Subject: Unmanned aeroplane for patrol and mapping

Hello,

We fly coastal patrol, mapping and radio relay, and our small drones can't carry the instruments or stay up long enough. We need a fixed-wing unmanned aeroplane with a petrol engine, weighing 280 kg at take-off and carrying 80 kg of payload. With a lighter payload of 40 kg it should stay up for 12 hours. Cruise is about 150 km/h.

Payloads go in from above, in boxes up to 400 x 250 mm in plan. They need 28 V and up to 120 W. Our stabilised camera is a 240 mm ball of 6 kg, hung from four M5 screws on a 90 mm square. It must see ahead and down without anything in the way. We'd also like places under the wing for light outside equipment; its loads aren't settled.

We have a paved strip of 600 m. The aircraft must take a firm landing at 1.7 m/s of sink, and turns and gusts of 2.5 g. It works in rain. The ground crew must be able to stop the engine from outside while the flight controls stay alive.

Assembled, it has to fit a hangar bay 9.5 m wide and 6 m deep. For the road it must come apart, with no piece longer than 4.2 m.

We expect to take 30 a year. This is a middle-priced product: it has to be affordable to repair, but we won't trade away safety for a cheaper part. The maker is a light fabrication shop working in sheet, plastics and machined metal. It has no laminating room, and at this volume it can't pay for injection moulds.

Please send us a proposal, and tell us plainly where it falls short.

Regards,
Head of flight operations

**Design reasoning**

Positions are in mm: x aft from the nose probe, y to starboard, z up from the runway.

## What 280 kg asks for

- **Wing:** an 8.5 m span gives about 3.7 m², or 740 N/m². At 150 km/h the lift coefficient is 740 / 1065 = 0.7.
- **Flight load:** 2.5 x 280 x 9.81 = 6.9 kN of lift. I allow 665 N on the tailplane.
- **Landing:** I size for 1.9 m/s of sink, with an estimated 4300 N on each main wheel.
- **Power:** at a lift-to-drag ratio of 12, cruise takes 229 N x 41.7 m/s / 0.7 = 14 kW. A 3 m/s climb adds 12 kW. A 35 kW engine covers both.

## A clear view forward, and a propeller behind

| Choice | Taken | Rejected, and why |
|---|---|---|
| Take-off | Wheels | Four 1.2 m lift rotors need 43 kW even in ideal hover |
| Layout | Pusher between two booms | A tractor puts its propeller in the camera's view. A pusher on a pylon sits at least 0.55 m up, so 700 N of thrust pitches the nose by 390 N m |
| Boom | Tapered skin, 1.2 mm, as the beam | A 70 x 2 tube in a fairing has 427 mm² and 247,000 mm⁴; the skin has about 360 mm² and 430,000 mm⁴ at the root |
| Wing joint | Pins 350 mm apart | At 200 mm the inner pin's load rises from 8.8 to 15 kN |
| Main gear | One spring arch | Two more telescopic legs add seals and turned parts |

The camera hangs under the chin, payload and fuel lie in the middle, and the engine is at the rear. The 960 mm propeller turns at z 685, leaving 205 mm to the runway.

## Carrying the wing through a joint that comes apart

The centre spar is a 40 x 72 x 4.5 box in 7075-T6. With elliptic lift, 2.5 g gives 5.7 kN m at the fuselage lugs. Divided by 16,600 mm³, that is 343 MPa against a yield of about 500, before the wing's weight relieves it.

Each outer spar has a 30 x 60 tongue on two 20 mm pins. Just outboard of the outer pin, 3.0 kN m / 9,700 mm³ = 310 MPa. A rear pin takes the twist.

The boom halves are welded at mid-height, where vertical bending stress is nil; side load on the fins peaks there, so the weld needs a sum for that too. The booms are flexible: I estimate 3.4 degrees at the end under 332 N. Flutter and elevator effect must be calculated with that bend before flight.

## Landing on an arch and one sprung leg

The arch is 100 x 20 at the clamps. 4300 N x 0.455 m / 6,670 mm³ = 293 MPa. Half as much drag, and the wheel 105 mm behind the arch, add 1.5 kN m of twist: about 370 MPa combined, against a yield of about 500. It has no damper, so it can bounce; the drop test must show whether it needs one.

The nose spring goes from 215 to about 2,360 N in 60 mm and takes 77 J. A damper inside it takes an estimated 70 J more.

## Torque at each moving surface

Hinge moments are pressure x area x chord x an assumed coefficient (0.3, or 0.6 for flaps). Arms and horns are both 38 mm, so the ratio is 1:1.

| Axis | Needs, N m | Drive gives, rated / peak |
|---|---|---|
| Aileron, 45 m/s | 5 | 10 / 20 |
| Elevator, rudder, 45 m/s | 2.5 each | 10 / 20 |
| Flap, 35 m/s | 15 | 15 / 20 |
| Nose steering, standing | 800 N x 0.7 x 0.03 m = 17 | 15 / 20 |
| Propeller | 35 kW / 628 rad/s = 56 | 55 / 60 |

At its rated 10 N m a servo puts 263 N in its M4 pushrod. Surfaces hang on three bushed lugs and a 4 mm wire. A brake servo's peak of 3.2 N m becomes 7 at the caliper, through a 22 mm arm and a 48 mm lever.

## Thirty sets a year without laminates or moulds

| Pieces | Material | Process | What it asks of the shape |
|---|---|---|---|
| Hull, wing and tail skins, hatches | PC-ABS, 1.2 to 2.5 mm | Vacuum forming, routing | Open shells from one-sided tools |
| Most ribs, webs, floor, firewall | Birch plywood | Laser | Flat plates that slot together |
| Main and tail spars | 7075-T6 | Sawn box and tube, routed bar | Straight sections |
| Metal frames, lugs, trays | 7075-T6, 6061-T6 | Laser, tapping | Flat plates |
| Cowl, pods, tips, covers | PA12 | Powder printing | Ways out for powder |
| Boom shells | 5052-H32 | Pressing, welding | Two open halves |
| Gear arch | 7075-T6 | Laser, bending | 80 mm inside radius, bent soft, then hardened |
| Stub axles, wing pins | 42CrMo4 | Turning | Round stock |
| Engine mount; exhaust | S355; 304 | Laser, sawing, welding | Plates and tubes |
| Propeller | Beech | Routing | Reach from both sides |

Bought parts include the engine with its 1.2 kW starter-generator, the 71 litre fuel cell, servos, tyres, bearings, autopilots and batteries.

## Keeping petrol away from electrics

One 28 V rail feeds a board with a fuse for each loom. Looms run along the fuselage sides, through grommets in most frames. The frame ahead of the tank is sealed against vapour, and every bay over the belly drains through it. The engine controller and altimeter share a bay with the fuel pump, and the stop switch and safety plug sit over the tank, so their sealing has to be checked. Unless all four are proven not to light petrol vapour, they must move ahead of the sealed frame. Valve, pump and filter stand in one straight line to the firewall.

An outside stop switch and a safety plug, in series with a relay, cut starter, ignition and fuel. They sit nearly 2 m ahead of the propeller and leave controls and brakes powered.

## Building it, and taking it apart

1. Thread frames, floor and tank onto four longerons.
2. Fit the engine, belly, landing gear and avionics, then bond the deck.
3. Screw on the cowl halves, then fit exhaust and propeller. The halves come off sideways with both in place.
4. Bolt on the centre wing with four M10 screws, then rails, booms and tailplane.
5. Pin the outer wings, then close the lids.

For transport, each outer wing comes off with two pins and a plug, each boom with two M8 screws and a plug, and the tailplane with two M6 screws and a plug at each end.

## Against the brief

- **280 kg with 80 kg payload:** met on the estimated 150 kg empty, leaving 50 kg for fuel. The parts as made may total 162 kg with camera, leaving 38 kg. To be weighed.
- **12 hours with 40 kg:** missed on these sums, and to be tested. A full 51 kg of fuel allows 4.25 kg/h, or 10.6 kW at an assumed 0.4 kg/kWh. With the propeller at 0.7 that is 178 N of thrust, so 253 kg at take-off needs a lift-to-drag ratio of 14. At the 12 assumed for cruise, even the mean weight of 228 kg takes 186 N, and the fuel lasts 11.5 hours. The tank must grow to 62 kg, or 86 litres, enough for 12 hours at the 5.1 kg/h of 264 kg. The extra 15 litres, at 334 x 208 mm inside, take 0.22 m that neither payload nor pump can spare, so the fuselage must grow by as much; the balance has to be worked out.
- **150 km/h:** to be tested; the power is there.
- **Payload opening:** met, 440 x 276 mm inside the sills.
- **28 V, 120 W:** met; the socket supplies 5 A, or 140 W.
- **Camera:** met; four M5 dampers on a 90 mm square, nothing ahead of or below the ball.
- **Underwing equipment:** four rails, with no load rating yet. We need your loads to set one; until then they stay empty.
- **600 m strip:** to be tested. Braking at 1 m/s² from 31 m/s takes 480 m. Still to be calculated are the take-off run and whether the elevator lifts the nose wheel with 80 kg aboard.
- **1.7 m/s sink:** to be drop-tested; arch and nose leg are sized for 1.9.
- **2.5 g:** the spars meet it by calculation, with 343 MPa at the worst section against a yield of about 500; frames, lugs and bonds are to be proof-loaded.
- **Rain:** to be tested; hatches are bedded on silicone and all servos are sealed. The small ones need it too, as the brake servos stand in the open, and the throttle servo in the cowl's cooling air.
- **Outside stop:** met; the switch's relay cuts ignition and fuel, but not the controls' supply.
- **Hangar:** met, 8.5 x 5.3 m, or 5.5 m long with the larger tank.
- **4.2 m pieces:** met. The fuselage is 3.75 m, or 3.97 m with the larger tank, and an outer wing 3.56 m. The fuselage travels with its centre wing, 2.46 m wide.
- **30 a year, middle price, affordable repair:** not costed. Wings, booms and tailplane can be replaced singly, but the hull skins are bonded; parts and repair hours must be priced before an order.

These weak spots remain:

- The engine at the rear needs ballast when the bay is empty: an estimated nine 1.7 kg nose plates. It must not fly without plates or payload. Load sensors at the wheels must make the autopilots refuse take-off when the centre of gravity is too far aft; that limit has to be worked out for the end of the flight, since with an empty bay burning fuel moves the centre aft.
- Propeller clearance allows 9 degrees of pitch with the gear unloaded, and about 5 at full sink. Landings must be flat, with flap. A skid must meet the runway before the propeller does, with the gear unloaded as well as at full sink; its height, strength and drag have to be worked out.
- Flap servos have no reserve on rated torque at 35 m/s, so the autopilots lower flap only at that speed or less, and raise it if the aircraft flies faster. A gust to 40 m/s asks for 15 x (40 / 35)² = 19.6 N m, too near the peak of 20 to rest on an assumed coefficient. The hinge moment must be measured before release; if it is higher, the flap needs a stronger servo or a lower speed limit. Steering at a standstill draws on the servo's peak torque.

Four changes are still missing from the model that follows: the proof or move of the four electrical parts near the fuel, the load sensors, the skid and the larger tank. The first three hold up its release for flight; the larger tank must be in before delivery.

design.py (build123d, millimetres) builds the pieces and their assembly, and ends with product, the parts list, where each made piece names the folder of its shop programs. Part 1 of 6:

FILE: design.py
"""Twin-boom pusher UAV, 280 kg at take-off. X runs aft from the nose probe, Y to starboard, Z up from the runway."""

import math
from bisect import bisect
from collections import defaultdict
from contextlib import contextmanager
from functools import cache

from build123d import *

# Sized to 0.6 of yield at 280 kg: 2.5 g on the wing, 665 N on the tailplane, and 4300 N on each main wheel, which is a sink of 1.9 m/s.


def sin(degrees):
    return math.sin(math.radians(degrees))


def cos(degrees):
    return math.cos(math.radians(degrees))


# ---------------------------------------------------------------- main sizes

SPAN, LENGTH = 8500, 5300
GLUE, SEAM = 0.1, 0.08  # a bond line; how far each skin stands back from a seam
PAINT_FILM = 0.09
PLY, WEB_PLY = 6, 4  # ribs, and rear spars
HULL_WALL, WING_WALL, TAIL_WALL, PRINT_WALL = 2.5, 1.5, 1.2, 2

# Fuselage rows: x, half width, half width at the chine, belly, crown, fullness of the back, softness of the chine
FUSELAGE = [(175, 22, 20, 618, 662, 2.0, 0.80), (240, 66, 56, 574, 714, 2.0, 0.70), (350, 122, 102, 533, 786, 2.0, 0.52),
            (520, 186, 160, 508, 863, 2.1, 0.26), (720, 232, 208, 502, 920, 2.2, 0.11), (950, 258, 236, 502, 946, 2.3, 0.08),
            (1250, 268, 246, 502, 938, 2.4, 0.08), (1600, 270, 248, 502, 918, 2.5, 0.08), (2000, 270, 248, 502, 910, 2.6, 0.08),
            (2280, 270, 248, 502, 914, 2.6, 0.08), (2480, 267, 245, 502, 918, 2.6, 0.08), (2800, 252, 228, 519, 918, 2.6, 0.14),
            (3100, 224, 200, 546, 888, 2.6, 0.24), (3350, 196, 176, 570, 832, 2.6, 0.34)]
NOSE_X, TAIL_X, BELLY_Z = FUSELAGE[0][0], FUSELAGE[-1][0], FUSELAGE[6][3]
NOSE_FOCUS = 100  # the rows are faired as a parabola about this x
WATERLINE, SIDE_DRAFT = 640, 0.06  # where upper and lower shells part
JOINT_X = 930  # between nose and fuselage

# Panel rows: y, nose and tail from the hinge line, thickness, camber
HINGE_X, WING_Z = 2290, 830
BOOM_Y, POD_HALF = 1180, 50
WING_ROOT = (BOOM_Y + POD_HALF + 2, -355, 185, 92, 8)  # the aerofoils
WING_END = (3950, -205, 75, 40, 3)
TIP_FULL, TIP_POINT, TIP_LEFT = 2.8, 0.5, 0.15
BLUNT = 3  # trailing edges are cut back so far, to about 1 mm thick
SHROUD, COVE_GAP = 5, 0.9  # the fixed skins end so far ahead of the hinge, and so far off the control surface

# Booms and tail, from the boom's front face on its axis. Rows: x, half width, bottom, top, fullness
BOOM_X, BOOM_Z, BOOM_RISE = 2480, 790, 1.5
BOOM_LENGTH = LENGTH - BOOM_X
BOOM = [(0, 45, -48, 48, 2.6), (900, 41, -42, 42, 2.5), (1800, 35, -35, 35, 2.3), (BOOM_LENGTH, 28, -28, 28, 2.2)]
POD = [(-470, 14, 6, 50, 2.2), (-420, 32, -22, 54, 2.4), (-340, 43, -42, 54, 2.6), (-240, 46, -49, 52, 2.7), (-120, 46, -49, 50, 2.7), BOOM[0]]
TAIL_HINGE, FIN_CANT, CORNER_R = 2655, 22, 30
FIN_ROOT, FIN_END = (48, -255, 140, 50, 0), (570, -205, 85, 40, 0)
TAILPLANE_Z = FIN_END[0] * cos(FIN_CANT) + CORNER_R * (1 - sin(FIN_CANT))
TAILPLANE_HALF = BOOM_Y - FIN_END[0] * sin(FIN_CANT) - CORNER_R * cos(FIN_CANT)
TAIL_ROOT, TAIL_END = (0, *FIN_END[1:]), (2 * TAILPLANE_HALF, *FIN_END[1:])

# ---------------------------------------------------------------- surfaces
# A surface is a function of a station s and a place t round the section, which gives a point.

UP = (Align.CENTER, Align.CENTER, Align.MIN)
DOWN = (Align.CENTER, Align.CENTER, Align.MAX)
CUT = Mode.SUBTRACT
X, Y, Z = Vector(1, 0, 0), Vector(0, 1, 0), Vector(0, 0, 1)


def spread(first, last, count):
    return [first + (last - first) * k / (count - 1) for k in range(count)]


def both(*values):
    return [sign * value for value in values for sign in (-1, 1)]


def faired(rows, warp=float):
    """A batten through the rows (station, sizes...): a function that gives the sizes at any station."""
    knots = [warp(row[0]) for row in rows]
    gaps = [b - a for a, b in zip(knots, knots[1:])]
    columns = []
    for values in list(zip(*rows))[1:]:
        bends = [0.0] * len(rows)
        for _ in range(40):
            for k in range(1, len(rows) - 1):
                kink = (values[k + 1] - values[k]) / gaps[k] - (values[k] - values[k - 1]) / gaps[k - 1]
                bends[k] = (6 * kink - gaps[k - 1] * bends[k - 1] - gaps[k] * bends[k + 1]) / (2 * (gaps[k - 1] + gaps[k]))
        columns.append((values, bends))

    def sizes(station):
        k = min(max(bisect(knots, warp(station)) - 1, 0), len(gaps) - 1)
        b = (warp(station) - knots[k]) / gaps[k]
        a = 1 - b
        return [a * v[k] + b * v[k + 1] + ((a**3 - a) * m[k] + (b**3 - b) * m[k + 1]) * gaps[k] ** 2 / 6 for v, m in columns]

    return sizes


def oval(half, high, full, turn):
    """Across and up on a superellipse; turn 0 is the crown, 90 and -90 the widest points."""
    reach = (abs(sin(turn)) ** full + abs(cos(turn)) ** full) ** (-1 / full)
    return half * reach * sin(turn), high * reach * cos(turn)


def normal(surface, s, t):
    """The way out of the surface."""
    along, around = surface(s + 0.2, t) - surface(s - 0.2, t), surface(s, t + 1e-4) - surface(s, t - 1e-4)
    return along.cross(around).normalized() * surface.hand


def inset(surface, s, t, depth, thick=0):
    """The point in the section at s that lies so deep under the surface; with thick, for the tighter face of a square-cut plate."""
    if not depth:
        return surface(s, t)
    out = normal(surface, s, t)
    slope = out.dot(surface.axis)
    flat = out - surface.axis * slope
    return surface(s, t) - flat * ((depth + abs(slope) * thick / 2) / flat.dot(flat))


def surface_along(axis, hand, parting=None):
    """Marks a function as a surface whose sections stand square to the axis, and the height at which its shells part."""
    def mark(surface):
        surface.axis, surface.hand, surface.parting = axis, hand, parting
        return surface
    return mark


def curve(surface, s, runs, depth, thick=0, seam=0):
    """Splines through the section at s, one for each run of places."""
    edges = []
    for run in runs:
        points = [inset(surface, s, t, depth, thick) for t in run]
        for k in (0, -1):
            if surface.parting is not None and abs(surface(s, run[k]).Z - surface.parting) < 1e-6:
                points[k] = Vector(points[k].X, points[k].Y, surface.parting + math.copysign(seam, points[len(run) // 2].Z - surface.parting))
        edges.append(Edge.make_spline(points, parameters=list(range(len(points)))))
    return edges


def closed(edges, *corners):
    """The wire of these edges, closed by straight lines across their gaps and through the corners."""
    chain = []
    for edge, after in zip(edges, [*edges[1:], None]):
        points = [edge @ 1, after @ 0] if after else [edge @ 1, *corners, edges[0] @ 0]
        chain += [edge, *(Edge.make_line(a, b) for a, b in zip(points, points[1:]) if (a - b).length > 1e-5)]
    return Wire(chain)


def backward(runs):
    return [run[::-1] for run in runs[::-1]]


def layer(surface, stations, runs, outer, inner, seam=0):
    """The solid between two depths under the surface: a shell, a lid, a doubler."""
    first, *middle, last = spread(*stations, 3) if len(stations) == 2 else stations
    return Solid.make_loft([closed(curve(surface, s, runs, outer, 0, seam) + curve(surface, s, backward(runs), inner, 0, seam)) for s in (first + seam, *middle, last - seam)])


def seat(surface, s, t):
    """A place on the surface with Z pointing out of it, for a screw."""
    return Location(Plane(surface(s, t), z_dir=normal(surface, s, t)))


def facing(point, way):
    """A place at the point with Z along the way."""
    return Location(Plane(point, z_dir=way))


def bore(at, diameter, depth, above=0):
    """Cuts a flat-bottomed hole down the Z of each place."""
    with Locations(*[place * Pos(0, 0, above) for place in (at if isinstance(at, list) else [at])]):
        Cylinder(diameter / 2, depth + above, align=DOWN, mode=CUT)


def block(xs, ys, zs, mode=Mode.ADD):
    """A box between two values on each axis."""
    with Locations((sum(xs) / 2, sum(ys) / 2, sum(zs) / 2)):
        return Box(abs(xs[1] - xs[0]), abs(ys[1] - ys[0]), abs(zs[1] - zs[0]), mode=mode)


def rod(start, end, diameter, mode=Mode.ADD):
    """A cylinder between two points."""
    way = Vector(end) - Vector(start)
    with Locations(facing(start, way)):
        return Cylinder(diameter / 2, way.length, align=UP, mode=mode)


def holes(diameter, *points):
    """Cuts round holes in a sketch."""
    with Locations(*points):
        Circle(diameter / 2, mode=CUT)


def window(xs, ys, radius=0, mode=CUT):
    """A rectangle between two values on each axis, in a sketch."""
    with Locations((sum(xs) / 2, sum(ys) / 2)):
        size = abs(xs[1] - xs[0]), abs(ys[1] - ys[0])
        return RectangleRounded(*size, radius, mode=mode) if radius else Rectangle(*size, mode=mode)


def rounded(points, radius):
    """A flat face through the points, with its corners rounded."""
    face = Face(Wire.make_polygon([Vector(*point) for point in points]))
    return face.fillet_2d(radius, face.vertices())


def tube(outside, inside, length):
    """A plain tube standing on z = 0."""
    with BuildPart() as part:
        Cylinder(outside / 2, length, align=UP)
        if inside:
            Cylinder(inside / 2, length, align=UP, mode=CUT)
    return part.part


def turned(profile):
    """The solid of a profile of (radius, z) points about Z."""
    return Solid.revolve(Face(Wire.make_polygon([Vector(r, 0, z) for r, z in profile])), 360, Axis.Z)


def other_hand(part, plane=Plane.XZ):
    with BuildPart() as image:
        add(part.mirror(plane))
    return image.part


def tubular(rows):
    """A surface of oval sections along X through rows (x, half width, bottom, top, fullness)."""
    sizes = faired(rows)

    @surface_along(X, 1, 0)
    def surface(s, t):
        half, low, high, full = sizes(s)
        y, z = oval(half, (high - low) / 2, full, 90 * t)
        return Vector(s, y, z + (low + high) / 2)

    return surface


def oval_wire(sizes, x, less):
    """The section of faired rows at x, so much smaller all round."""
    half, low, high, full = sizes(x)
    shape = [oval(1, 1, full, turn) for turn in range(185, 545, 10)]
    points = [Vector(x, y * (half - less), z * ((high - low) / 2 - less) + (low + high) / 2) for y, z in shape]
    return Wire([Edge.make_spline(points, periodic=True, parameters=list(range(len(points) + 1)))])


def capsule(rows, first=None, last=None, wall=0, nose=0, tail=0):
    """A solid through such rows from first to last, a wall smaller all round; nose and tail are the radii that round its ends."""
    sizes = faired(rows)
    first, last = rows[0][0] if first is None else first, rows[-1][0] if last is None else last
    drawn_in = lambda radius, far: radius and radius * math.exp(-math.sqrt(2 * far / radius) - 2 * far / radius)
    shares = [(1 - cos(turn)) / 2 for turn in spread(0, 180, 21)] if nose or tail else spread(0, 1, 5)
    stations = [(last - first) * share for share in shares]
    return Solid.make_loft([oval_wire(sizes, first + s, wall + drawn_in(nose, s) + drawn_in(tail, abs(last - first - s))) for s in stations])


# ---------------------------------------------------------------- the lines of the fuselage

pod_sizes = faired(FUSELAGE, lambda x: math.sqrt(x - NOSE_FOCUS))


def pod_stations(first, last, count):
    return [NOSE_FOCUS + root**2 for root in spread(math.sqrt(first - NOSE_FOCUS), math.sqrt(last - NOSE_FOCUS), count)]


@surface_along(X, 1, WATERLINE)
def back(x, t):
    """The upper half, from port (t = -1) over the crown to starboard."""
    half, _, _, top, full, _ = pod_sizes(x)
    y, z = oval(half, top - WATERLINE, full, 90 * t)
    lean = 1 - SIDE_DRAFT * z / half * (1 - z / (top - WATERLINE)) ** 2
    return Vector(x, y * lean, WATERLINE + z)


@surface_along(X, -1, WATERLINE)
def keel(x, t):
    """The lower half: belly (t to 1), chine (to 2) and side (to 3); negative to port."""
    half, chine, bottom, _, _, soft = pod_sizes(x)
    deep = WATERLINE - bottom
    corner, knee, rim = Vector(x, chine, bottom), Vector(x, half - SIDE_DRAFT * deep / 2, bottom + deep / 2), Vector(x, half, WATERLINE)
    start, end = corner - Y * (soft * chine), corner + (knee - corner) * min(2.6 * soft, 0.8 + 0.2 * soft)
    part = min(int(abs(t)), 2)
    a, b, c = [(Vector(x, 0, bottom), Vector(x, start.Y / 2, bottom), start), (start, corner, end), (end, knee, rim)][part]
    u = abs(t) - part
    point = a * (1 - u) ** 2 + b * (2 * u * (1 - u)) + c * u**2
    return Vector(x, math.copysign(point.Y, t), point.Z)


BACK_RUNS = [spread(-1, 1, 25)]
KEEL_RUNS = [spread(a, b, 7) for a, b in ((-3, -2), (-2, -1), (-1, 1), (1, 2), (2, 3))]
boom_line, BOOM_RUNS = tubular(BOOM), [spread(-1, 1, 17)]

# ---------------------------------------------------------------- the lines of wing and tail
# A panel's own frame: Y along its hinge line, X aft, Z up (inboard on a fin).


def foil(nose, tail, thick, camber, t):
    """X and Z on a NACA four-digit thickness form, cambered ahead of the hinge. t: 0 at the nose, 1 and -1 at the tail."""
    u = t * t
    x = nose + (tail - nose) * u
    half = 5 * thick * (0.2969 * abs(t) - 0.126 * u - 0.3516 * u**2 + 0.2843 * u**3 - 0.1036 * u**4)
    ahead = min((x - nose) / -nose, 1)
    return x, math.copysign(1, t) * half + 6.75 * camber * ahead * (1 - ahead) ** 2


class Panel:
    """A straight-tapered panel between two rows (y, nose, tail, thickness, camber)."""

    def __init__(self, root, tip, wall):
        self.root, self.tip, self.wall = root, tip, wall

        @surface_along(Y, -1, 0)
        def skin(y, t):
            """From the nose (t = 0) to the shroud over the hinge (1 above, -1 below)."""
            ends = [foil(*row[1:], t * math.sqrt((-SHROUD - row[1]) / (row[2] - row[1]))) for row in (root, tip)]
            x, z = (a + (b - a) * self.share(y) for a, b in zip(*ends))
            return Vector(x, y, z)

        self.skin = skin

    def share(self, y):
        return (y - self.root[0]) / (self.tip[0] - self.root[0])

    def row(self, y):
        return [a + (b - a) * self.share(y) for a, b in zip(self.root[1:], self.tip[1:])]

    def place(self, y, x, side=1):
        """The t at which the skin passes x."""
        nose = self.row(y)[0]
        return side * math.sqrt((x - nose) / (-SHROUD - nose))

    def height(self, y, x, side=1, depth=0):
        t = self.place(y, x, side)
        return self.skin(y, t).Z - depth / normal(self.skin, y, t).Z

    def seat(self, y, x, side=1):
        return seat(self.skin, y, self.place(y, x, side))

    def control(self, y):
        """Nose radius and chord of the control surface."""
        ends = [foil(*row[1:], math.sqrt(-row[1] / (row[2] - row[1])))[1] for row in (self.root, self.tip)]
        return ends[0] + (ends[1] - ends[0]) * self.share(y) - self.wall - COVE_GAP, self.row(y)[1]


CENTRE = Panel((0, *WING_ROOT[1:]), WING_ROOT, WING_WALL)
WING, FIN, TAILPLANE = Panel(WING_ROOT, WING_END, WING_WALL), Panel(FIN_ROOT, FIN_END, TAIL_WALL), Panel(TAIL_ROOT, TAIL_END, TAIL_WALL)
TOP, BOTTOM = spread(0, 1, 25), spread(0, -1, 25)


def foil_face(row, y=0):
    """The whole section of a row (nose, tail, thickness, camber), in the plane at y."""
    last = math.sqrt(1 - BLUNT / (row[1] - row[0]))
    sides = [[Vector(x, y, z) for x, z in (foil(*row, t * last) for t in run)] for run in (TOP[::-1], BOTTOM)]
    return Face(closed([Edge.make_spline(points, parameters=list(range(len(points)))) for points in sides]))


def tip_row(y):
    """The wing's section, drawn in to a rounded tip."""
    nose, tail, thick, camber = WING.row(y)
    left = math.sqrt(max(1 - ((y - WING_END[0]) / (SPAN / 2 - WING_END[0])) ** TIP_FULL, 0)) * (1 - TIP_LEFT) + TIP_LEFT
    point = nose + TIP_POINT * (tail - nose)
    return point + (nose - point) * left, point + (tail - point) * left, thick * left, camber * left


WING_AT = Pos(HINGE_X, 0, WING_Z)
TAIL_AT = Pos(BOOM_X, 0, BOOM_Z) * Rot(0, -BOOM_RISE, 0)
BOOM_AT = TAIL_AT * Pos(0, BOOM_Y, 0)
FIN_ON_BOOM = Pos(TAIL_HINGE, 0, 0) * Rot(90 + FIN_CANT, 0, 0)
FIN_AT = BOOM_AT * FIN_ON_BOOM
TAILPLANE_AT = TAIL_AT * Pos(TAIL_HINGE, -TAILPLANE_HALF, TAILPLANE_Z)  # from its port end
RIB_AT, FRAME_AT = Rot(90, 0, 0), Location(Plane.YZ)  # how a flat plate stands as a rib, and as a frame

# ---------------------------------------------------------------- control surfaces and their drives (inside

REAR_SPAR_X = -38  # front face, from the hinge line
LUG_T, LUG_EYE, LUG_HIGH, LUG_LAP = 4, 5.5, 14, 26
WIRE_D, TAIL_WIRE_BORE, BUSH_D, NOTCH_HALF, NOTCH_X, RIB_RIM = 4, 3, 5.5, 3.2, 10, 2
ARM, HORN_T, HORN_HUB, HORN_TAIL, LINK = 38, 6, 6, 30, 70  # arm and horn are equal, and the pushrod is as long as their axes are apart
SERVO_X, SERVO_Y, SERVO_HALF = (-40, 12), (-92, -8), 13  # the case, from the outer face of its arm
SERVO_EAR, SERVO_EAR_T = 13, 4
SERVO_HOLES = [(x, y) for x in (SERVO_X[0] - SERVO_EAR / 2, SERVO_X[1] + SERVO_EAR / 2) for y in (-78, -22)]
BAY_RIBS, RAIL_W, RAIL_T = (-106, 18), 10, 5
BAY_X, BAY_Y, BAY_R, COVER_T, COVER_SEAT = (-127, -41), (-96, 8), 4, 2, 9
HORN_SLOT_X = -28
ROD_END_REACH, ROD_END_BALL, ROD_END_WIDE, WASHER_T = 24, 9.5, 7, 0.8  # ISO 12240-4 series K, M4


class Control:
    """A control surface on a panel: its ends, the plane of its linkage, its end hinges, the height of its servo, and the tails by which its wire is pulled."""

    def __init__(self, name, panel, ends, arm, end_lugs, throw, shaft_z=0, tails=(0, 0)):
        self.name, self.panel, self.ends, self.arm, self.throw, self.shaft_z = name, panel, ends, arm, throw, shaft_z
        self.bay = [arm + y for y in BAY_RIBS]
        self.lugs = [end_lugs[0], self.bay[1] + (PLY + LUG_T) / 2, end_lugs[1]]
        self.ribs = [(ends[0], self.lugs[0] + 16), (arm - 16, self.lugs[1] + 12), (self.lugs[2] - 16, ends[1])]
        self.wire = self.lugs[0] - LUG_T / 2 - tails[0], self.lugs[2] + LUG_T / 2 + tails[1]
        self.shaft_x = -math.sqrt(LINK**2 - shaft_z**2)
        self.notches = []
        for lug in self.lugs:
            low, high = lug - NOTCH_HALF, lug + NOTCH_HALF
            self.notches.append((ends[0] - 8 if low < ends[0] + 4 else low, ends[1] + 8 if high > ends[1] - 4 else high))
        self.slots = [*self.notches, (arm - HORN_T - 0.5, arm + 0.5)]


ROOT_RIB_T, JOINT_RIB_T, FIN_CAP_T, CORNER_SPIGOT = 8, 12, 10, 30
ROOT_GAP = 0.5  # under fore-and-aft load the root rib bears on the boom pod
ROOT_Y = (BOOM_Y + POD_HALF + ROOT_GAP, BOOM_Y + POD_HALF + ROOT_GAP + ROOT_RIB_T)
FLAP_END = 2650
FLAP = Control("Flap", WING, (ROOT_Y[1] + 1.5, FLAP_END - 1.5), 1980, (ROOT_Y[1] + LUG_T / 2, FLAP_END - 8), (0, 30), 12, (16.5, 0))
AILERON = Control("Aileron", WING, (FLAP_END + 1.5, WING_END[0] - 1.5), 3340, (FLAP_END + 8, WING_END[0] - 8), (-20, 20), tails=(7, 0))
RUDDER = Control("Rudder", FIN, (34, FIN_END[0] - 4), 320, (FIN_ROOT[0] + 8, FIN_END[0] - FIN_CAP_T - LUG_T / 2), (-25, 25), tails=(0, 9))
ELEVATOR = Control("Elevator", TAILPLANE, (5, TAILPLANE_HALF - 1.5), 470, (CORNER_SPIGOT + LUG_T / 2, TAILPLANE_HALF - 8), (-25, 25))


def wedge(control, y, depth, side=1):
    """Nose arc and flank of a control surface's section, so deep under its outside."""
    radius, chord = control.panel.control(y)
    lean = math.degrees(math.asin(radius / chord))
    r = radius - depth
    at = lambda turn: Vector(-r * cos(turn), y, side * r * sin(turn))
    return [Edge.make_three_point_arc(at(0), at(45), at(90 + lean)), Edge.make_line(at(90 + lean), (r / sin(lean), y, 0))]


def reverse(edges):
    return [edge.reversed(reconstruct=True) for edge in edges[::-1]]


def skin_notches(control):
    """For lugs and horn, and the strip that comes off the trailing edge."""
    with BuildSketch() as notches:
        for ys in control.slots:
            window((-38, NOTCH_X), ys, NOTCH_HALF - 0.1, Mode.ADD)
        back = BLUNT if control in (FLAP, AILERON) else 2 * BLUNT  # the tail's sections are thinner
        edge = [(control.panel.control(y)[1] - back, y) for y in (control.ends[0] - 8, control.ends[1] + 8)]
        Polygon(*edge[::-1], *((x + 7, y) for x, y in edge), align=None)
    return notches.sketch


@cache
def control_skin(control):
    with BuildPart() as skin:
        add(Solid.make_loft([closed(wedge(control, y, 0) + reverse(wedge(control, y, TAIL_WALL))) for y in spread(*control.ends, 4)]))
        split(bisect_by=Plane.XY.offset(SEAM))
        extrude(skin_notches(control), 50, both=True, mode=CUT)
    return skin.part


def control_rib(control, number):
    ys, depth = control.ribs[number], TAIL_WALL + GLUE
    with BuildPart() as rib:
        add(Solid.make_loft([closed(wedge(control, y, depth) + reverse(wedge(control, y, depth, -1))) for y in ys], ruled=True))
        block((0.78 * control.panel.control(ys[1])[1], 300), (ys[0] - 1, ys[1] + 1), (-30, 30), CUT)
        block((-50, NOTCH_X - 2), control.notches[number], (-30, 30), CUT)
        if number == 1:
            block((-50, HORN_TAIL + GLUE), (control.arm - HORN_T - 0.1, control.arm + 0.1), (-30, 30), CUT)
        rod((0, ys[0] - 1, 0), (0, ys[1] + 1, 0), WIRE_D + 0.1, CUT)
        radius, chord = control.panel.control(ys[1])
        half = lambda x: radius * (1 - x / chord) - depth - RIB_RIM
        first, last = (HORN_TAIL if number == 1 else NOTCH_X) + 3, chord * (1 - (depth + RIB_RIM + 1.5) / radius)
        if number and last - first > 10:  # the root rib stays solid
            extrude(Pos(0, ys[1] + 1) * RIB_AT * rounded([(first, -half(first)), (last, -half(last)), (last, half(last)), (first, half(first))], 1), ys[1] - ys[0] + 2, dir=-Y, mode=CUT)
    return rib.part


def hinge_wire(control, inside=0):
    return tube(WIRE_D, inside, round(control.wire[1] - control.wire[0]))


def make_hinge_lug():
    """Passes through the rear spar and laps on a rib."""
    tail = REAR_SPAR_X - LUG_LAP
    with BuildPart() as lug:
        with BuildSketch():
            Polygon((0, -LUG_EYE), (0, LUG_EYE), (REAR_SPAR_X + 10, LUG_HIGH / 2), (tail, LUG_HIGH / 2), (tail, -LUG_HIGH / 2), (REAR_SPAR_X + 10, -LUG_HIGH / 2), align=None)
            Circle(LUG_EYE)
            holes(BUSH_D, (0, 0))
        extrude(amount=LUG_T / 2, both=True)
    return lug.part


def make_horn():
    """Its tail is bonded into the middle rib, and a set screw holds the hinge wire in its hub."""
    hub, tip = HORN_HUB, 5.5
    with BuildPart() as horn:
        with BuildSketch():
            Polygon((0, -hub), (HORN_TAIL, -4), (HORN_TAIL, 4), (hub + 1, hub), (tip, ARM), (-tip, ARM), (-hub, 0), align=None)
            Circle(hub)
            with Locations((0, ARM)):
                Circle(tip)
            holes(WIRE_D + 0.1, (0, 0))
            holes(4, (0, ARM))
        extrude(amount=HORN_T / 2, both=True)
        bore(facing((0, -hub, 0), -Y), 3, hub, above=1)
    return horn.part


def make_servo_rail():
    with BuildPart() as rail:
        with BuildSketch():
            window(both(RAIL_W / 2), (BAY_RIBS[0] - PLY / 2, BAY_RIBS[1] + PLY / 2), mode=Mode.ADD)
            holes(4, *{(0, y) for _, y in SERVO_HOLES})
        extrude(amount=RAIL_T / 2, both=True)
    return rail.part


def bay_outline(control, gap=0):
    return rounded([(x, control.arm + y) for x, y in ((BAY_X[0] + gap, BAY_Y[0] + gap), (BAY_X[1] - gap, BAY_Y[0] + gap), (BAY_X[1] - gap, BAY_Y[1] - gap), (BAY_X[0] + gap, BAY_Y[1] - gap))], BAY_R - gap)


@cache
def servo_cover(control):
    """Flush with the skin; its four screws also hold the servo."""
    panel, posts = control.panel, [(control.shaft_x + x, control.arm + y) for x, y in SERVO_HOLES]
    ys, places = [control.arm + y for y in (BAY_Y[0] - 5, BAY_Y[1] + 5)], spread(panel.place(control.arm, BAY_X[0] - 12), 0.99, 9)
    with BuildPart() as cover:
        add(layer(panel.skin, ys, [places], 0, COVER_T))
        extrude(bay_outline(control, 0.5), 80, both=True, mode=Mode.INTERSECT)
        for x, y in posts:
            rod((x, y, control.shaft_z + SERVO_EAR_T / 2), (x, y, panel.height(y, x) - 1), 11)
        bore([Pos(x, y, control.shaft_z + COVER_SEAT) for x, y in posts], 4.5, COVER_SEAT)
        bore([Pos(x, y, control.shaft_z + COVER_SEAT) for x, y in posts], 7.6, 0, above=40)
        block((control.shaft_x - 23, control.shaft_x + 23), (control.arm - HORN_T - 0.7, control.arm + 0.7), (0, 80), CUT)
    return cover.part


def make_servo_case():
    with BuildPart() as case:
        block(SERVO_X, SERVO_Y, both(SERVO_HALF))
        fillet(case.edges().filter_by(Axis.Y), 3)
        with BuildSketch():
            window((SERVO_X[0] - SERVO_EAR, SERVO_X[1] + SERVO_EAR), (SERVO_Y[0] + 6, SERVO_Y[1] - 6), 3, Mode.ADD)
            holes(4.5, *SERVO_HOLES)
        extrude(amount=SERVO_EAR_T / 2, both=True)
        rod((0, SERVO_Y[1], 0), (0, SERVO_Y[1] + 1.5, 0), 20)  # the lip seal's collar
        rod((0, SERVO_Y[1] - 12, 0), (0, 0, 0), 10.1, CUT)
    return case.part


def make_servo_output():
    with BuildPart() as output:
        with BuildSketch(Plane.XZ):
            Polygon((9, 0), (5.5, ARM), (-5.5, ARM), (-9, 0), align=None)
            Circle(9)
            with Locations((0, ARM)):
                Circle(5.5)
            holes(4, (0, ARM))
        extrude(amount=HORN_T)
        rod((0, SERVO_Y[1] - 11.9, 0), (0, -HORN_T, 0), 10)
    return output.part


def make_rod_end():
    with BuildPart() as body:
        rod((0, -2.6, 0), (0, 2.6, 0), 14)
        rod((0, 0, -ROD_END_REACH), (0, 0, -6), 7)
        with BuildSketch(Plane.XY.offset(-ROD_END_REACH)):
            RegularPolygon(3.5, 6, major_radius=False)
        extrude(amount=4)
        rod((0, 0, -ROD_END_REACH), (0, 0, -ROD_END_REACH + 10), 4, CUT)
        Sphere(ROD_END_BALL / 2 + 0.03, mode=CUT)
    return body.part


def make_rod_end_ball():
    with BuildPart() as ball:
        add(Rot(90, 0, 0) * Solid.make_sphere(ROD_END_BALL / 2))
        Box(ROD_END_BALL + 1, ROD_END_WIDE, ROD_END_BALL + 1, mode=Mode.INTERSECT)
        rod((0, -5, 0), (0, 5, 0), 4.05, CUT)
    return ball.part


# ---------------------------------------------------------------- ribs, rear spars and skins


def rib_outline(panel, y, thick, end):
    """The inside of the skins from the nose back to x = end, as a flat face."""
    depth = panel.wall + GLUE
    runs = [spread(panel.place(y, end), 0, 25), spread(0, panel.place(y, end, -1), 25)]
    return Plane.XZ.offset(-y).to_local_coords(Face(closed(curve(panel.skin, y, runs, depth, thick))))


def rib_window(panel, y, xs, margin):
    """A lightening hole and cable way that follows the skins."""
    corners = [(x, panel.height(y, x, side, panel.wall + margin)) for x, side in ((xs[0], -1), (xs[1], -1), (xs[1], 1), (xs[0], 1))]
    return rounded([(x, round(z)) for x, z in corners], 4)


def rib(panel, y, spar, thick=PLY, control=None, end=REAR_SPAR_X, windows=((-104, -66),), margin=7, drilled=()):
    """spar: the face of the spar's section there; control: the surface whose servo rails it carries; drilled: (diameter, x, z)."""
    with BuildPart() as part:
        with BuildSketch():
            add(rib_outline(panel, y, thick, end))
            add(spar, mode=CUT)
            for xs in windows:
                add(rib_window(panel, y, xs, margin), mode=CUT)
            for diameter, x, z in drilled:
                holes(diameter, (x, z))
            if control:
                with Locations(*{(control.shaft_x + x, control.shaft_z - (SERVO_EAR_T + RAIL_T) / 2) for x, _ in SERVO_HOLES}):
                    Rectangle(RAIL_W + GLUE, RAIL_T + GLUE, mode=CUT)
        extrude(amount=thick / 2, both=True)
    return part.part


def rear_spar(panel, ends, lugs):
    """A plywood web along Y that closes the torsion box, slotted for the hinge lugs."""
    edge = lambda y, side: (y, panel.height(y, REAR_SPAR_X + WEB_PLY, side, panel.wall + GLUE))
    with BuildPart() as spar:
        with BuildSketch():
            Polygon(edge(ends[0], -1), edge(ends[1], -1), edge(ends[1], 1), edge(ends[0], 1), align=None)
            with Locations(*[(y, 0) for y in lugs]):
                Rectangle(LUG_T + 0.3, LUG_HIGH + GLUE, mode=CUT)
        extrude(amount=WEB_PLY / 2, both=True)
    return spar.part


def skin_cutouts(control):
    """The servo bay and the slot in which the horn swings."""
    ys = control.arm - HORN_T - 1.5, control.arm + 1.5
    return [bay_outline(control), rounded([(HORN_SLOT_X, ys[0]), (10, ys[0]), (10, ys[1]), (HORN_SLOT_X, ys[1])], BAY_R)]


@cache
def panel_skin(panel, ends, side, control=None):
    with BuildPart() as skin:
        add(layer(panel.skin, ends, [TOP if side > 0 else BOTTOM], 0, panel.wall, SEAM))
        for face in skin_cutouts(control) if control else []:
            extrude(face, 80, both=True, mode=CUT)
    return skin.part


# ---------------------------------------------------------------- outer wings (inside

SPAR_X, SPAR_Z = -150, 4.5
SPAR_W, SPAR_H, SPAR_WALL = 40, 72, 4.5  # the centre spar; the tongues slide in it with 0.5 a side or more, and bear on their pins alone
TONGUE_W, TONGUE_H, SPAR_END_H, SPAR_FLANGES, SPAR_WEB = 30, 60, 36, (6, 3.5), 3  # the flanges thin toward the tip
SPAR_Y = (690, 3090)
PIN_YS, PIN_D, PIN_HEAD, PIN_HEAD_T = (730, 1080), 20, 28, 8  # tongue and centre spar are reamed through one jig plate
TIP_SPAR_D, TIP_SPAR_WALL, TIP_SPAR_SEAT, TIP_SPAR_Z = 24, 2.5, 60, 3
DRAG_PIN_X, DRAG_PIN_D, DRAG_PIN_L, DRAG_PIN_SPIGOT = 55, 10, 18, 8
WING_PLUG_X, SOCKET_THREAD = -95, 16  # M12 panel socket, M16 x 1.5
WING_RIBS = [1560, *FLAP.bay, 2320, FLAP_END, 2980, *AILERON.bay, 3650, WING_END[0] - PLY / 2]


def spar_edges(y):
    """Bottom and top of the outer spar, which tapers from the root rib on."""
    share = max(y - ROOT_Y[1], 0) / (SPAR_Y[1] - ROOT_Y[1])
    middle, high = SPAR_Z + (TIP_SPAR_Z - SPAR_Z) * share, TONGUE_H + (SPAR_END_H - TONGUE_H) * share
    return middle - high / 2, middle + high / 2


def spar_section(y):
    if y > SPAR_Y[1]:
        return Pos(SPAR_X, TIP_SPAR_Z) * Face(Wire.make_circle((TIP_SPAR_D + GLUE) / 2))
    low, high = spar_edges(y - PLY)
    return Pos(SPAR_X, (low + high) / 2) * Face.make_rect(TONGUE_W + GLUE, high - low + GLUE)


def spar_pockets():
    """The bays of the I-section, between the pin bosses and the ribs."""
    lands = [(SPAR_Y[0], PIN_YS[0] + 24), (PIN_YS[1] - 24, PIN_YS[1] + 24), (WING_ROOT[0] - 40, ROOT_Y[1]),
             *((y - 4, y + 4) for y in (WING_RIBS[0], WING_RIBS[2], WING_RIBS[3], FLAP_END)), (SPAR_Y[1] - TIP_SPAR_SEAT - 14, SPAR_Y[1])]
    flange = lambda y: SPAR_FLANGES[0] + (SPAR_FLANGES[1] - SPAR_FLANGES[0]) * max(y - ROOT_Y[1], 0) / (SPAR_Y[1] - ROOT_Y[1])
    edge = lambda y, k: (y, spar_edges(y)[k] + flange(y) * (1 - 2 * k))
    return [rounded([edge(a, 0), edge(b, 0), edge(b, 1), edge(a, 1)], 6.5) for (_, a), (b, _) in zip(lands, lands[1:])]


def spar_outline():
    ys = (SPAR_Y[0], ROOT_Y[1], SPAR_Y[1])
    face = Face(Wire.make_polygon([*((y, spar_edges(y)[0]) for y in ys), *((y, spar_edges(y)[1]) for y in ys[::-1])]))
    return face.fillet_2d(8, face.vertices().group_by(Axis.X)[0])  # the tongue's lead-in


def make_outer_spar():
    """Lies with the span along X."""
    with BuildPart() as spar:
        extrude(spar_outline(), TONGUE_W / 2, both=True)
        for side in (1, -1):
            for pocket in spar_pockets():
                extrude(Pos(0, 0, side * SPAR_WEB / 2) * pocket, TONGUE_W / 2, dir=(0, 0, side), mode=CUT)
        bore([Pos(y, SPAR_Z, TONGUE_W / 2) for y in PIN_YS], PIN_D, TONGUE_W)
        r = TIP_SPAR_D / 2 + 0.05
        add(facing((SPAR_Y[1], TIP_SPAR_Z, 0), -X) * turned([(0, 0), (r, 0), (r, TIP_SPAR_SEAT + 1), (0, TIP_SPAR_SEAT + 1 + 0.6 * r)]), mode=CUT)
    return spar.part


TIP_SPAR_LENGTH = WING_END[0] - SPAR_Y[1] + TIP_SPAR_SEAT


def make_tip_spar():
    return tube(TIP_SPAR_D, TIP_SPAR_D - 2 * TIP_SPAR_WALL, TIP_SPAR_LENGTH)


def wing_rib(number):
    y = WING_RIBS[number - 1]
    control = next((c for c in (FLAP, AILERON) if y in c.bay), None)
    nose, front = WING.row(y)[0] + 28, SPAR_X - TONGUE_W / 2 - 10
    windows = [(-104, -66)] + [(nose, front)] * (front - nose > 25)
    return rib(WING, y, spar_section(y), JOINT_RIB_T if y == FLAP_END else PLY, control, windows=windows)


def make_wing_root_rib():
    """Carries the rear pin and the socket of the wing's loom."""
    y = sum(ROOT_Y) / 2
    drilled = [(SOCKET_THREAD, WING_PLUG_X, 0), (DRAG_PIN_SPIGOT, DRAG_PIN_X, 0), (WIRE_D + 2, 0, 0)]
    return rib(WING, y, spar_section(y), ROOT_RIB_T, end=150, windows=[(-325, -255), (-245, -178), (-72, -20), (72, 115)], drilled=drilled)


def make_flap_spar():
    return rear_spar(WING, (ROOT_Y[1], FLAP_END), FLAP.lugs)


def make_aileron_spar():
    return rear_spar(WING, (FLAP_END, WING_END[0]), AILERON.lugs)


WING_SPAN, FLAP_SPAN, AILERON_SPAN = (WING_ROOT[0], WING_END[0]), (WING_ROOT[0], FLAP_END), (FLAP_END, WING_END[0])


def make_right_lower_wing_skin():
    return panel_skin(WING, WING_SPAN, -1)


def make_right_inner_wing_skin():  # the upper skin in two lengths, to fit the router
    return panel_skin(WING, FLAP_SPAN, 1, FLAP)


def make_right_outer_wing_skin():
    return panel_skin(WING, AILERON_SPAN, 1, AILERON)


@cache
def make_right_wing_tip():
    reach = SPAN / 2 - WING_END[0]
    room = lambda y: (lambda nose, tail, thick, camber: (nose + 3, tail - 24, thick - 3.5, camber))(*tip_row(y))
    with BuildPart() as tip:
        add(Solid.make_loft([foil_face(tip_row(y), y).outer_wire() for y in (WING_END[0] + reach * sin(turn) for turn in spread(0, 82, 11))]))
        add(Solid.make_loft([foil_face(room(y), y).outer_wire() for y in spread(WING_END[0] + 3, WING_END[0] + 0.85 * reach, 7)]), mode=CUT)
        for x in (-110, -85):
            rod((x, WING_END[0] - 1, 2), (x, WING_END[0] + 5, 2), 16, CUT)  # the powder's way out
    return tip.part


DRAG_PIN_R, PIN_R, WING_PIN_L = DRAG_PIN_D / 2 - 0.02, PIN_D / 2 - 0.02, SPAR_W + 6
SPIGOT_R, WING_PIN_BORE = DRAG_PIN_SPIGOT / 2 - 0.03, 12
DRAG_PIN_PROFILE = [(SPIGOT_R - 0.5, 0.5 - ROOT_RIB_T), (SPIGOT_R, 1 - ROOT_RIB_T), (SPIGOT_R, 0), (DRAG_PIN_R, 0), (DRAG_PIN_R, DRAG_PIN_L - 2), (DRAG_PIN_R - 1, DRAG_PIN_L)]
WING_PIN_PROFILE = [(PIN_R - 1.5, -WING_PIN_L), (PIN_R, 4 - WING_PIN_L), (PIN_R, 0), (PIN_HEAD / 2 - 2, 0), (PIN_HEAD / 2 - 2, 3),  # a neck for the fork that draws it
                    (PIN_HEAD / 2, 3), (PIN_HEAD / 2, PIN_HEAD_T - 1), (PIN_HEAD / 2 - 1, PIN_HEAD_T)]


def pin(profile):
    with BuildPart() as part:
        add(turned([(0, profile[0][1]), *profile, (0, profile[-1][1])]))
    return part.part


def make_drag_pin():
    return pin(DRAG_PIN_PROFILE)


def make_wing_pin():
    with BuildPart() as part:
        add(pin(WING_PIN_PROFILE))
        bore(Pos(0, 0, PIN_HEAD_T), WING_PIN_BORE, PIN_HEAD_T + WING_PIN_L)
    return part.part


# ---------------------------------------------------------------- centre wing (inside

CENTRE_END, CENTRE_OPEN = BOOM_Y - POD_HALF, 190  # the lower skins leave the middle open to the fuselage
BACK_SPAR_X, BACK_SPAR_W, BACK_SPAR_WALL, BACK_SPAR_SEAT = 20, 30, 2, 20
CENTRE_RIBS, RAIL_YS, HARD_RIB_T = (CENTRE_OPEN + ROOT_RIB_T / 2, 420, CENTRE_END - PLY / 2), (650, 960), 10
RAIL_BOLT_XS = (-230, -30)
WING_LUG_Y, WING_LUG_T, WING_LUG_W, WING_LUG_DROP, WING_LUG_PITCH = 148, 12, 48, 62, 28
PIN_HATCH_X, PIN_HATCH_HALF, PIN_HATCH_RIM, PIN_SCREW_XS = (-290, -176), 30, 10, (-276, -256)
LUG_BOLT_YS = [y + d for y in both(WING_LUG_Y) for d in both(WING_LUG_PITCH / 2)]
INSERT_D, INSERT_L, SLEEVE_D = 5, 8, 12
LUG_WINDOW_X, LUG_WINDOW_HALF = (-300, 130), 150


def make_centre_spar():
    """Lies with the span along X."""
    length = 2 * (BOOM_Y + POD_HALF)
    with BuildPart() as spar:
        Box(length, SPAR_H, SPAR_W)
        Box(length, SPAR_H - 2 * SPAR_WALL, SPAR_W - 2 * SPAR_WALL, mode=CUT)
        bore([Pos(y, 0, SPAR_W / 2) for y in both(*PIN_YS)], PIN_D, SPAR_W)
        bore([Pos(y, 0, SPAR_W / 2) for y in LUG_BOLT_YS], 8.4, SPAR_W)
        bore([Pos(y, 0, SPAR_W / 2) for y in LUG_BOLT_YS], SLEEVE_D + GLUE, SPAR_WALL)
    return spar.part


def make_centre_rear_spar():
    length = 2 * (CENTRE_END + BACK_SPAR_SEAT)
    with BuildPart() as spar:
        Box(length, BACK_SPAR_W, BACK_SPAR_W)
        Box(length, BACK_SPAR_W - 2 * BACK_SPAR_WALL, BACK_SPAR_W - 2 * BACK_SPAR_WALL, mode=CUT)
        bore([Pos(y, 0, BACK_SPAR_W / 2) for y in LUG_BOLT_YS], 8.4, BACK_SPAR_W)
        bore([facing((y, 0, -BACK_SPAR_W / 2), -Z) for y in LUG_BOLT_YS], SLEEVE_D + GLUE, BACK_SPAR_WALL)
    return spar.part


def make_spar_sleeve():
    """Carries a lug screw's clamping force across the hollow spar."""
    return tube(SLEEVE_D, SLEEVE_D - 3, SPAR_W - SPAR_WALL)


def make_rear_spar_sleeve():
    return tube(SLEEVE_D, SLEEVE_D - 3, BACK_SPAR_W - BACK_SPAR_WALL)


def make_wing_lug():
    with BuildPart() as lug:
        with BuildSketch():
            add(rounded([(-WING_LUG_W / 2, 13), (-WING_LUG_W / 2, -20), (-15, -WING_LUG_DROP - 14), (15, -WING_LUG_DROP - 14), (WING_LUG_W / 2, -20), (WING_LUG_W / 2, 13)], 6))
            holes(8, *((x, 0) for x in both(WING_LUG_PITCH / 2)))
            holes(10, (0, -WING_LUG_DROP))
        extrude(amount=WING_LUG_T / 2, both=True)
    return lug.part


def centre_spars():
    return [Pos(SPAR_X, SPAR_Z) * Face.make_rect(SPAR_W + GLUE, SPAR_H + GLUE), Pos(BACK_SPAR_X, 0) * Face.make_rect(BACK_SPAR_W + GLUE, BACK_SPAR_W + GLUE)]


def make_centre_rib():
    return rib(CENTRE, 0, centre_spars(), end=150, windows=[(-325, -255), (-245, -182), (-118, -62), (-52, -8), (48, 90)], margin=9)


RIB_LOOM, RIB_LOOM_HOLE = (-103, -5), 36


def make_centre_root_rib():
    """Turns the twist that the boom gives the main spar into a couple on both spars' lugs."""
    drilled = [(RIB_LOOM_HOLE, *RIB_LOOM), (RIB_LOOM_HOLE, -40, 0)]
    return rib(CENTRE, 0, centre_spars(), ROOT_RIB_T, end=150, windows=[(-330, -250), (-244, -184), (48, 100)], drilled=drilled)


def make_hard_rib():
    """Tapped from below for a rail."""
    with BuildPart() as part:
        add(rib(CENTRE, 0, centre_spars(), HARD_RIB_T, end=110, windows=[(-334, -240), (-220, -176), (-124, -40), (41, 98)], margin=5))
        for x in RAIL_BOLT_XS:
            bore(facing((x, CENTRE.height(0, x, -1), 0), -Y), 6, 30, above=5)
    return part.part


def centre_skin(ends, side):
    """Full chord; the two skins meet in a scarf at the trailing edge."""
    last = CENTRE.place(0, WING_ROOT[2], side)
    inner_last = CENTRE.place(0, WING_ROOT[2] - 7.4, side)
    wire = closed(curve(CENTRE.skin, ends[0], [spread(0, last, 31)], 0) + curve(CENTRE.skin, ends[0], [spread(inner_last, 0, 31)], WING_WALL))
    return Pos(0, SEAM) * Solid.extrude(Face(wire), Y * (ends[1] - ends[0] - 2 * SEAM)) & Pos(0, 0, side * (50 + SEAM)) * Solid.make_box(500 + WING_ROOT[2] - BLUNT, 4000, 100, Plane((-500, -2000, -50)))


def pin_hatch(y, gap=0):
    xs, half = (PIN_HATCH_X[0] + gap, PIN_HATCH_X[1] - gap), PIN_HATCH_HALF - gap
    return rounded([(xs[0], y - half), (xs[1], y - half), (xs[1], y + half), (xs[0], y + half)], 8 - gap)


def lug_window():
    """Under the fairing: the four wing screws are started and inspected through it."""
    return rounded([(x, y) for x, ys in zip(LUG_WINDOW_X, (both(LUG_WINDOW_HALF)[::-1], both(LUG_WINDOW_HALF))) for y in ys], 20)


def make_centre_upper_skin():
    with BuildPart() as skin:
        add(centre_skin(both(CENTRE_END), 1))
        extrude(lug_window(), 80, both=True, mode=CUT)
        for y in both(*PIN_YS):
            extrude(pin_hatch(y), 80, both=True, mode=CUT)
    return skin.part


CENTRE_BOLTS = [(x, y) for x in RAIL_BOLT_XS for y in RAIL_YS]


@cache
def make_right_centre_lower_skin():
    with BuildPart() as skin:
        add(centre_skin((CENTRE_OPEN, CENTRE_END), -1))
        bore([Pos(x, y, 0) for x, y in CENTRE_BOLTS], 8, 60)
    return skin.part


def pin_hatch_layer(half, grow, outer, inner):
    places = spread(CENTRE.place(0, PIN_HATCH_X[0] - grow), CENTRE.place(0, PIN_HATCH_X[1] + min(grow, 4)), 9)
    return layer(CENTRE.skin, both(half), [places], outer, inner)


PIN_SCREWS = [CENTRE.seat(y, PIN_SCREW_XS[0]) for y in both(16)]


def make_pin_hatch_rim():
    """Bonded under the skin; the lid lies on it."""
    with BuildPart() as rim:
        add(pin_hatch_layer(PIN_HATCH_HALF + PIN_HATCH_RIM, PIN_HATCH_RIM, WING_WALL + GLUE, WING_WALL + GLUE + INSERT_L + 2))
        block((PIN_SCREW_XS[1], 0), both(PIN_HATCH_HALF - 6), (0, 80), CUT)
        bore(PIN_SCREWS, INSERT_D, 14)
    return rim.part


def make_pin_hatch_lid():
    """Its finger stands before the head of the wing pin and keeps it in."""
    face = SPAR_X - SPAR_W / 2 - PIN_HEAD_T - GLUE
    with BuildPart() as lid:
        add(pin_hatch_layer(PIN_HATCH_HALF + 2, 4, 0, WING_WALL + GLUE))
        extrude(pin_hatch(0, 0.5), 80, both=True, mode=Mode.INTERSECT)
        block((face - 6, face), both(12), (SPAR_Z - 6, CENTRE.height(0, face) - 0.8))
        with BuildSketch(Plane.XZ):
            Polygon((face - 3, SPAR_Z - 4), *((x, CENTRE.height(0, x) - 0.8) for x in spread(face - 3, PIN_SCREW_XS[1] + 2, 7)), (PIN_SCREW_XS[1] + 2, CENTRE.height(0, PIN_SCREW_XS[1]) - 6), align=None)
        extrude(amount=2, both=True)
        bore(PIN_SCREWS, 4.5, 4, above=1)
    return lid.part


# ---------------------------------------------------------------- boom pods and booms (inside

POD_BOOM = WING_AT.inverse() * TAIL_AT  # the boom's frame, as the pod sees it
POD_SPLIT = -185
# The boom's own skin is its beam: two pressed halves, welded into a tapered tube, with a short tube bonded into each end.
# Under 332 N its end turns 3.4 degrees.
BOOM_TUBE_D, BOOM_TUBE_WALL, REAR_TUBE_D, REAR_TUBE_WALL = 70, 2, 50, 1
SOCKET_D, SOCKET_WALL = 76, 2.7  # 0.3 a side for drawn tube; the cross bolts pull the boom up against the socket
SOCKET_DEPTH, BOOM_BOLT_XS, BOOM_BOLT_SEAT, BULKHEAD_T = 240, (-195, -60), 44.5, 6
BOOM_TUBE_X, REAR_TUBE_X, RING_L = (2 - SOCKET_DEPTH, 250), (2220, TAIL_HINGE - 108), 20
FOOT_X, FOOT_SPIGOT, END_WALL = (TAIL_HINGE - 266, TAIL_HINGE - 17), 15, 1.6
BOOM_FORMERS = (1.5 + JOINT_RIB_T / 2, BOOM_TUBE_X[1] - JOINT_RIB_T / 2, REAR_TUBE_X[0] + JOINT_RIB_T / 2)
TAIL_SPAR_X, TAIL_SPAR_D, FIN_SPAR_FOOT = -142, 25, -19
ELEVATOR_CABLE_X, SERVO_CABLE_X, FIN_BOLT_XS, FIN_BOLT_SEAT = -175, -85, (-112, -24), 14.5


@cache
def pod_body():
    """The end of the centre wing with the boom's fairing under it."""
    wing = Solid.extrude(foil_face(WING_ROOT[1:], -POD_HALF), Y * (2 * POD_HALF))
    return wing + POD_BOOM * capsule(POD, nose=10)

@cache
def make_right_boom_pod():
    with BuildPart() as pod:
        add(pod_body())
        block((-400, POD_SPLIT), (-60, 60), (-120, 80), CUT)
        with Locations((SPAR_X, 0, SPAR_Z)):
            Box(SPAR_W + GLUE, 120, SPAR_H + GLUE, mode=CUT)
        with Locations((BACK_SPAR_X, -POD_HALF, 0)):
            Box(BACK_SPAR_W + GLUE, 2 * BACK_SPAR_SEAT + GLUE, BACK_SPAR_W + GLUE, mode=CUT)
        block((-120, -58), (-60, 60), (-28, 28), CUT)  # room for the plugs
        block((-60, -18), (-60, POD_HALF - 5), (-2, 24), CUT)
        block((70, 112), (-60, POD_HALF - 5), (-2, 10), CUT)
        rod((POD_SPLIT - 1, 0, -56), (-110, 0, -56), 42, CUT)
        bore(POD_BOOM * Rot(0, 90, 0), SOCKET_D + GLUE, SOCKET_DEPTH, above=1)
        bore(POD_BOOM * Rot(0, 90, 0), 68, SOCKET_DEPTH + 72)
        bolts = [POD_BOOM * Pos(x, 0, BOOM_BOLT_SEAT) for x in BOOM_BOLT_XS]
        bore(bolts, 8.6, 12)
        bore(bolts, 17, 0, above=50)
        bore(facing((DRAG_PIN_X, POD_HALF, 0), Y), DRAG_PIN_D + 2 + GLUE, DRAG_PIN_L + 1)
        bore(facing((0, POD_HALF, 0), Y), WIRE_D + 4, 10)  # for the tail of the flap's wire
    return pod.part


def make_pod_nose():
    nose, tail, thick, camber = WING_ROOT[1:]
    room = Solid.extrude(foil_face((nose + 3, tail, thick - 4, camber), 2 - POD_HALF), Y * (2 * POD_HALF - 4))
    with BuildPart() as part:
        add(pod_body())
        add(room, mode=CUT)
        add(POD_BOOM * capsule(POD, POD[0][0] + 12, -300, wall=2), mode=CUT)
        block((POD_SPLIT, 300), (-60, 60), (-120, 80), CUT)
    return part.part


def make_boom_socket():
    with BuildPart() as socket:
        add(tube(SOCKET_D, SOCKET_D - 2 * SOCKET_WALL, SOCKET_DEPTH))
        bore([facing((-SOCKET_D / 2, 0, x + SOCKET_DEPTH), -X) for x in BOOM_BOLT_XS], 8.4, 10, above=1)
    return socket.part


def make_boom_tube():
    with BuildPart() as part:
        add(tube(BOOM_TUBE_D, BOOM_TUBE_D - 2 * BOOM_TUBE_WALL, BOOM_TUBE_X[1] - BOOM_TUBE_X[0]))
        bore([facing((-BOOM_TUBE_D / 2, 0, x - BOOM_TUBE_X[0]), -X) for x in BOOM_BOLT_XS], 8.4, BOOM_TUBE_D + 1, above=1)
    return part.part


REAR_TUBE_HOLES = [(TAIL_SPAR_D, TAIL_HINGE + TAIL_SPAR_X - REAR_TUBE_X[0]), (12, TAIL_HINGE + ELEVATOR_CABLE_X - REAR_TUBE_X[0])]


def make_rear_boom_tube():
    with BuildPart() as part:
        add(tube(REAR_TUBE_D, REAR_TUBE_D - 2 * REAR_TUBE_WALL, REAR_TUBE_X[1] - REAR_TUBE_X[0]))
        for diameter, z in REAR_TUBE_HOLES:
            bore(facing((-REAR_TUBE_D / 2, 0, z), -X), diameter + 0.2, REAR_TUBE_D / 2, above=1)
    return part.part


RING_D, RING_BORE = BOOM_TUBE_D - 2 * BOOM_TUBE_WALL - GLUE, 50
RING_PROFILE = [(RING_BORE / 2, 0), (RING_D / 2 - 0.5, 0), (RING_D / 2, 0.5), (RING_D / 2, RING_L - 0.5), (RING_D / 2 - 0.5, RING_L), (RING_BORE / 2, RING_L)]


def make_boom_nut_ring():
    """The cross bolt passes one wall and screws into the other."""
    with BuildPart() as ring:
        add(turned(RING_PROFILE))
        bore(facing((-RING_D / 2, 0, RING_L / 2), -X), 8.4, RING_D / 2, above=1)
        bore(facing((RING_D / 2, 0, RING_L / 2), X), 8, RING_D / 2, above=1)
    return ring.part


def make_boom_bulkhead():
    with BuildPart() as plate:
        with BuildSketch():
            Circle(RING_D / 2)
            holes(SOCKET_THREAD, (0, 0))
        extrude(amount=BULKHEAD_T / 2, both=True)
    return plate.part


def boom_former(number):
    x = BOOM_FORMERS[number - 1]
    outline = Face(closed(curve(boom_line, x, [*BOOM_RUNS, spread(1, 3, 17)], TAIL_WALL + GLUE, JOINT_RIB_T)))
    with BuildPart() as former:
        with BuildSketch():
            add(Plane.YZ.offset(x).to_local_coords(outline))
            holes((BOOM_TUBE_D if x < BOOM_TUBE_X[1] else REAR_TUBE_D) + GLUE, (0, 0))
        extrude(amount=JOINT_RIB_T / 2, both=True)
    return former.part


BOOM_SHELL_X = (1, FOOT_X[0])


def make_boom_shell():
    with BuildPart() as shell:
        add(layer(boom_line, spread(*BOOM_SHELL_X, 9), BOOM_RUNS, 0, TAIL_WALL, SEAM))
    return shell.part


@cache
def make_right_fin_foot():
    """Joins boom tube and fin spar, and fairs the one into the other."""
    stub = Solid.make_loft([foil_face(FIN.row(y), y).outer_wire() for y in (0, FIN_ROOT[0])], ruled=True)
    up = lambda x: FIN_ON_BOOM * facing((x, FIN_ROOT[0], 0), Y)
    with BuildPart() as foot:
        add(capsule(BOOM, FOOT_X[0], FOOT_X[1] + 5))
        add(FIN_ON_BOOM * stub)
        add(capsule(BOOM, FOOT_X[0] - FOOT_SPIGOT, FOOT_X[0] + 2, wall=TAIL_WALL + GLUE))
        block((FOOT_X[1], BOOM_LENGTH), (-80, 80), (-80, 80), CUT)
        rod((FOOT_X[0] - FOOT_SPIGOT, 0, 0), (FOOT_X[1], 0, 0), REAR_TUBE_D + GLUE, CUT)
        bore(up(TAIL_SPAR_X), TAIL_SPAR_D + GLUE, FIN_ROOT[0], above=1)
        bore([up(ELEVATOR_CABLE_X), up(SERVO_CABLE_X)], 14, FIN_ROOT[0], above=1)
        for xs in ((-236, ELEVATOR_CABLE_X - 11), (TAIL_SPAR_X + 38, -23)):
            extrude(FIN_ON_BOOM * Pos(0, FIN_ROOT[0] + 1) * RIB_AT * rib_window(FIN, FIN_ROOT[0], xs, 3), FIN_ROOT[0] + 1, dir=(FIN_ON_BOOM * Pos(-Y)).position - FIN_ON_BOOM.position, mode=CUT)
        add(capsule(BOOM, REAR_TUBE_X[1] + 3, FOOT_X[1] - FOOT_SPIGOT - 2, wall=3), mode=CUT)
    return foot.part


def make_boom_end():
    with BuildPart() as end:
        add(capsule(BOOM, FOOT_X[1], BOOM_LENGTH, tail=20))
        rod((FOOT_X[1] - FOOT_SPIGOT, 0, 0), (FOOT_X[1] + 2, 0, 0), REAR_TUBE_D)
        rod((FOOT_X[1] - FOOT_SPIGOT, 0, 0), (FOOT_X[1] + 4, 0, 0), REAR_TUBE_D - 2 * END_WALL, CUT)
        add(capsule(BOOM, FOOT_X[1] + 3, BOOM_LENGTH - 3, wall=END_WALL, tail=20), mode=CUT)
    return end.part


# ---------------------------------------------------------------- fins and tailplane (inside

FIN_RIBS, FIN_SPAN, TAIL_SPAN = [FIN_ROOT[0] + PLY / 2, *RUDDER.bay], (FIN_ROOT[0], FIN_END[0]), (0, 2 * TAILPLANE_HALF)
CABLE_BUSH_D, INLINE_PLUG_D, INLINE_PLUG_L, INLINE_PLUG_END = 14, 10, 70, 8
INLINE_PLUG_Y = FIN_END[0] + INLINE_PLUG_END - INLINE_PLUG_L
TAIL_SPAR_SEAT = 10  # where the tailplane's spar begins in each corner
FIN_SPAR_LENGTH, TAIL_SPAR_LENGTH = FIN_END[0] - FIN_SPAR_FOOT, round(2 * (TAILPLANE_HALF - TAIL_SPAR_SEAT)) - 1


def tail_spar_section():
    return Pos(TAIL_SPAR_X, 0) * Face(Wire.make_circle((TAIL_SPAR_D + GLUE) / 2))


def make_fin_spar():
    return tube(TAIL_SPAR_D, TAIL_SPAR_D - 3, FIN_SPAR_LENGTH)


def make_tailplane_spar():
    return tube(TAIL_SPAR_D, TAIL_SPAR_D - 3, TAIL_SPAR_LENGTH)


def fin_rib(number):
    y = FIN_RIBS[number - 1]
    return rib(FIN, y, tail_spar_section(), control=RUDDER if y in RUDDER.bay else None, drilled=[(12, ELEVATOR_CABLE_X, 0)])


def make_fin_cap():
    """The top rib, tapped for the tailplane."""
    drilled = [(CABLE_BUSH_D, ELEVATOR_CABLE_X, 0), *((6, x, 0) for x in FIN_BOLT_XS)]
    return rib(FIN, FIN_END[0] - FIN_CAP_T / 2, tail_spar_section(), FIN_CAP_T, end=-15, windows=[(-100, -68)], drilled=drilled)


def make_rudder_spar():
    return rear_spar(FIN, (FIN_ROOT[0], FIN_END[0] - FIN_CAP_T), RUDDER.lugs)
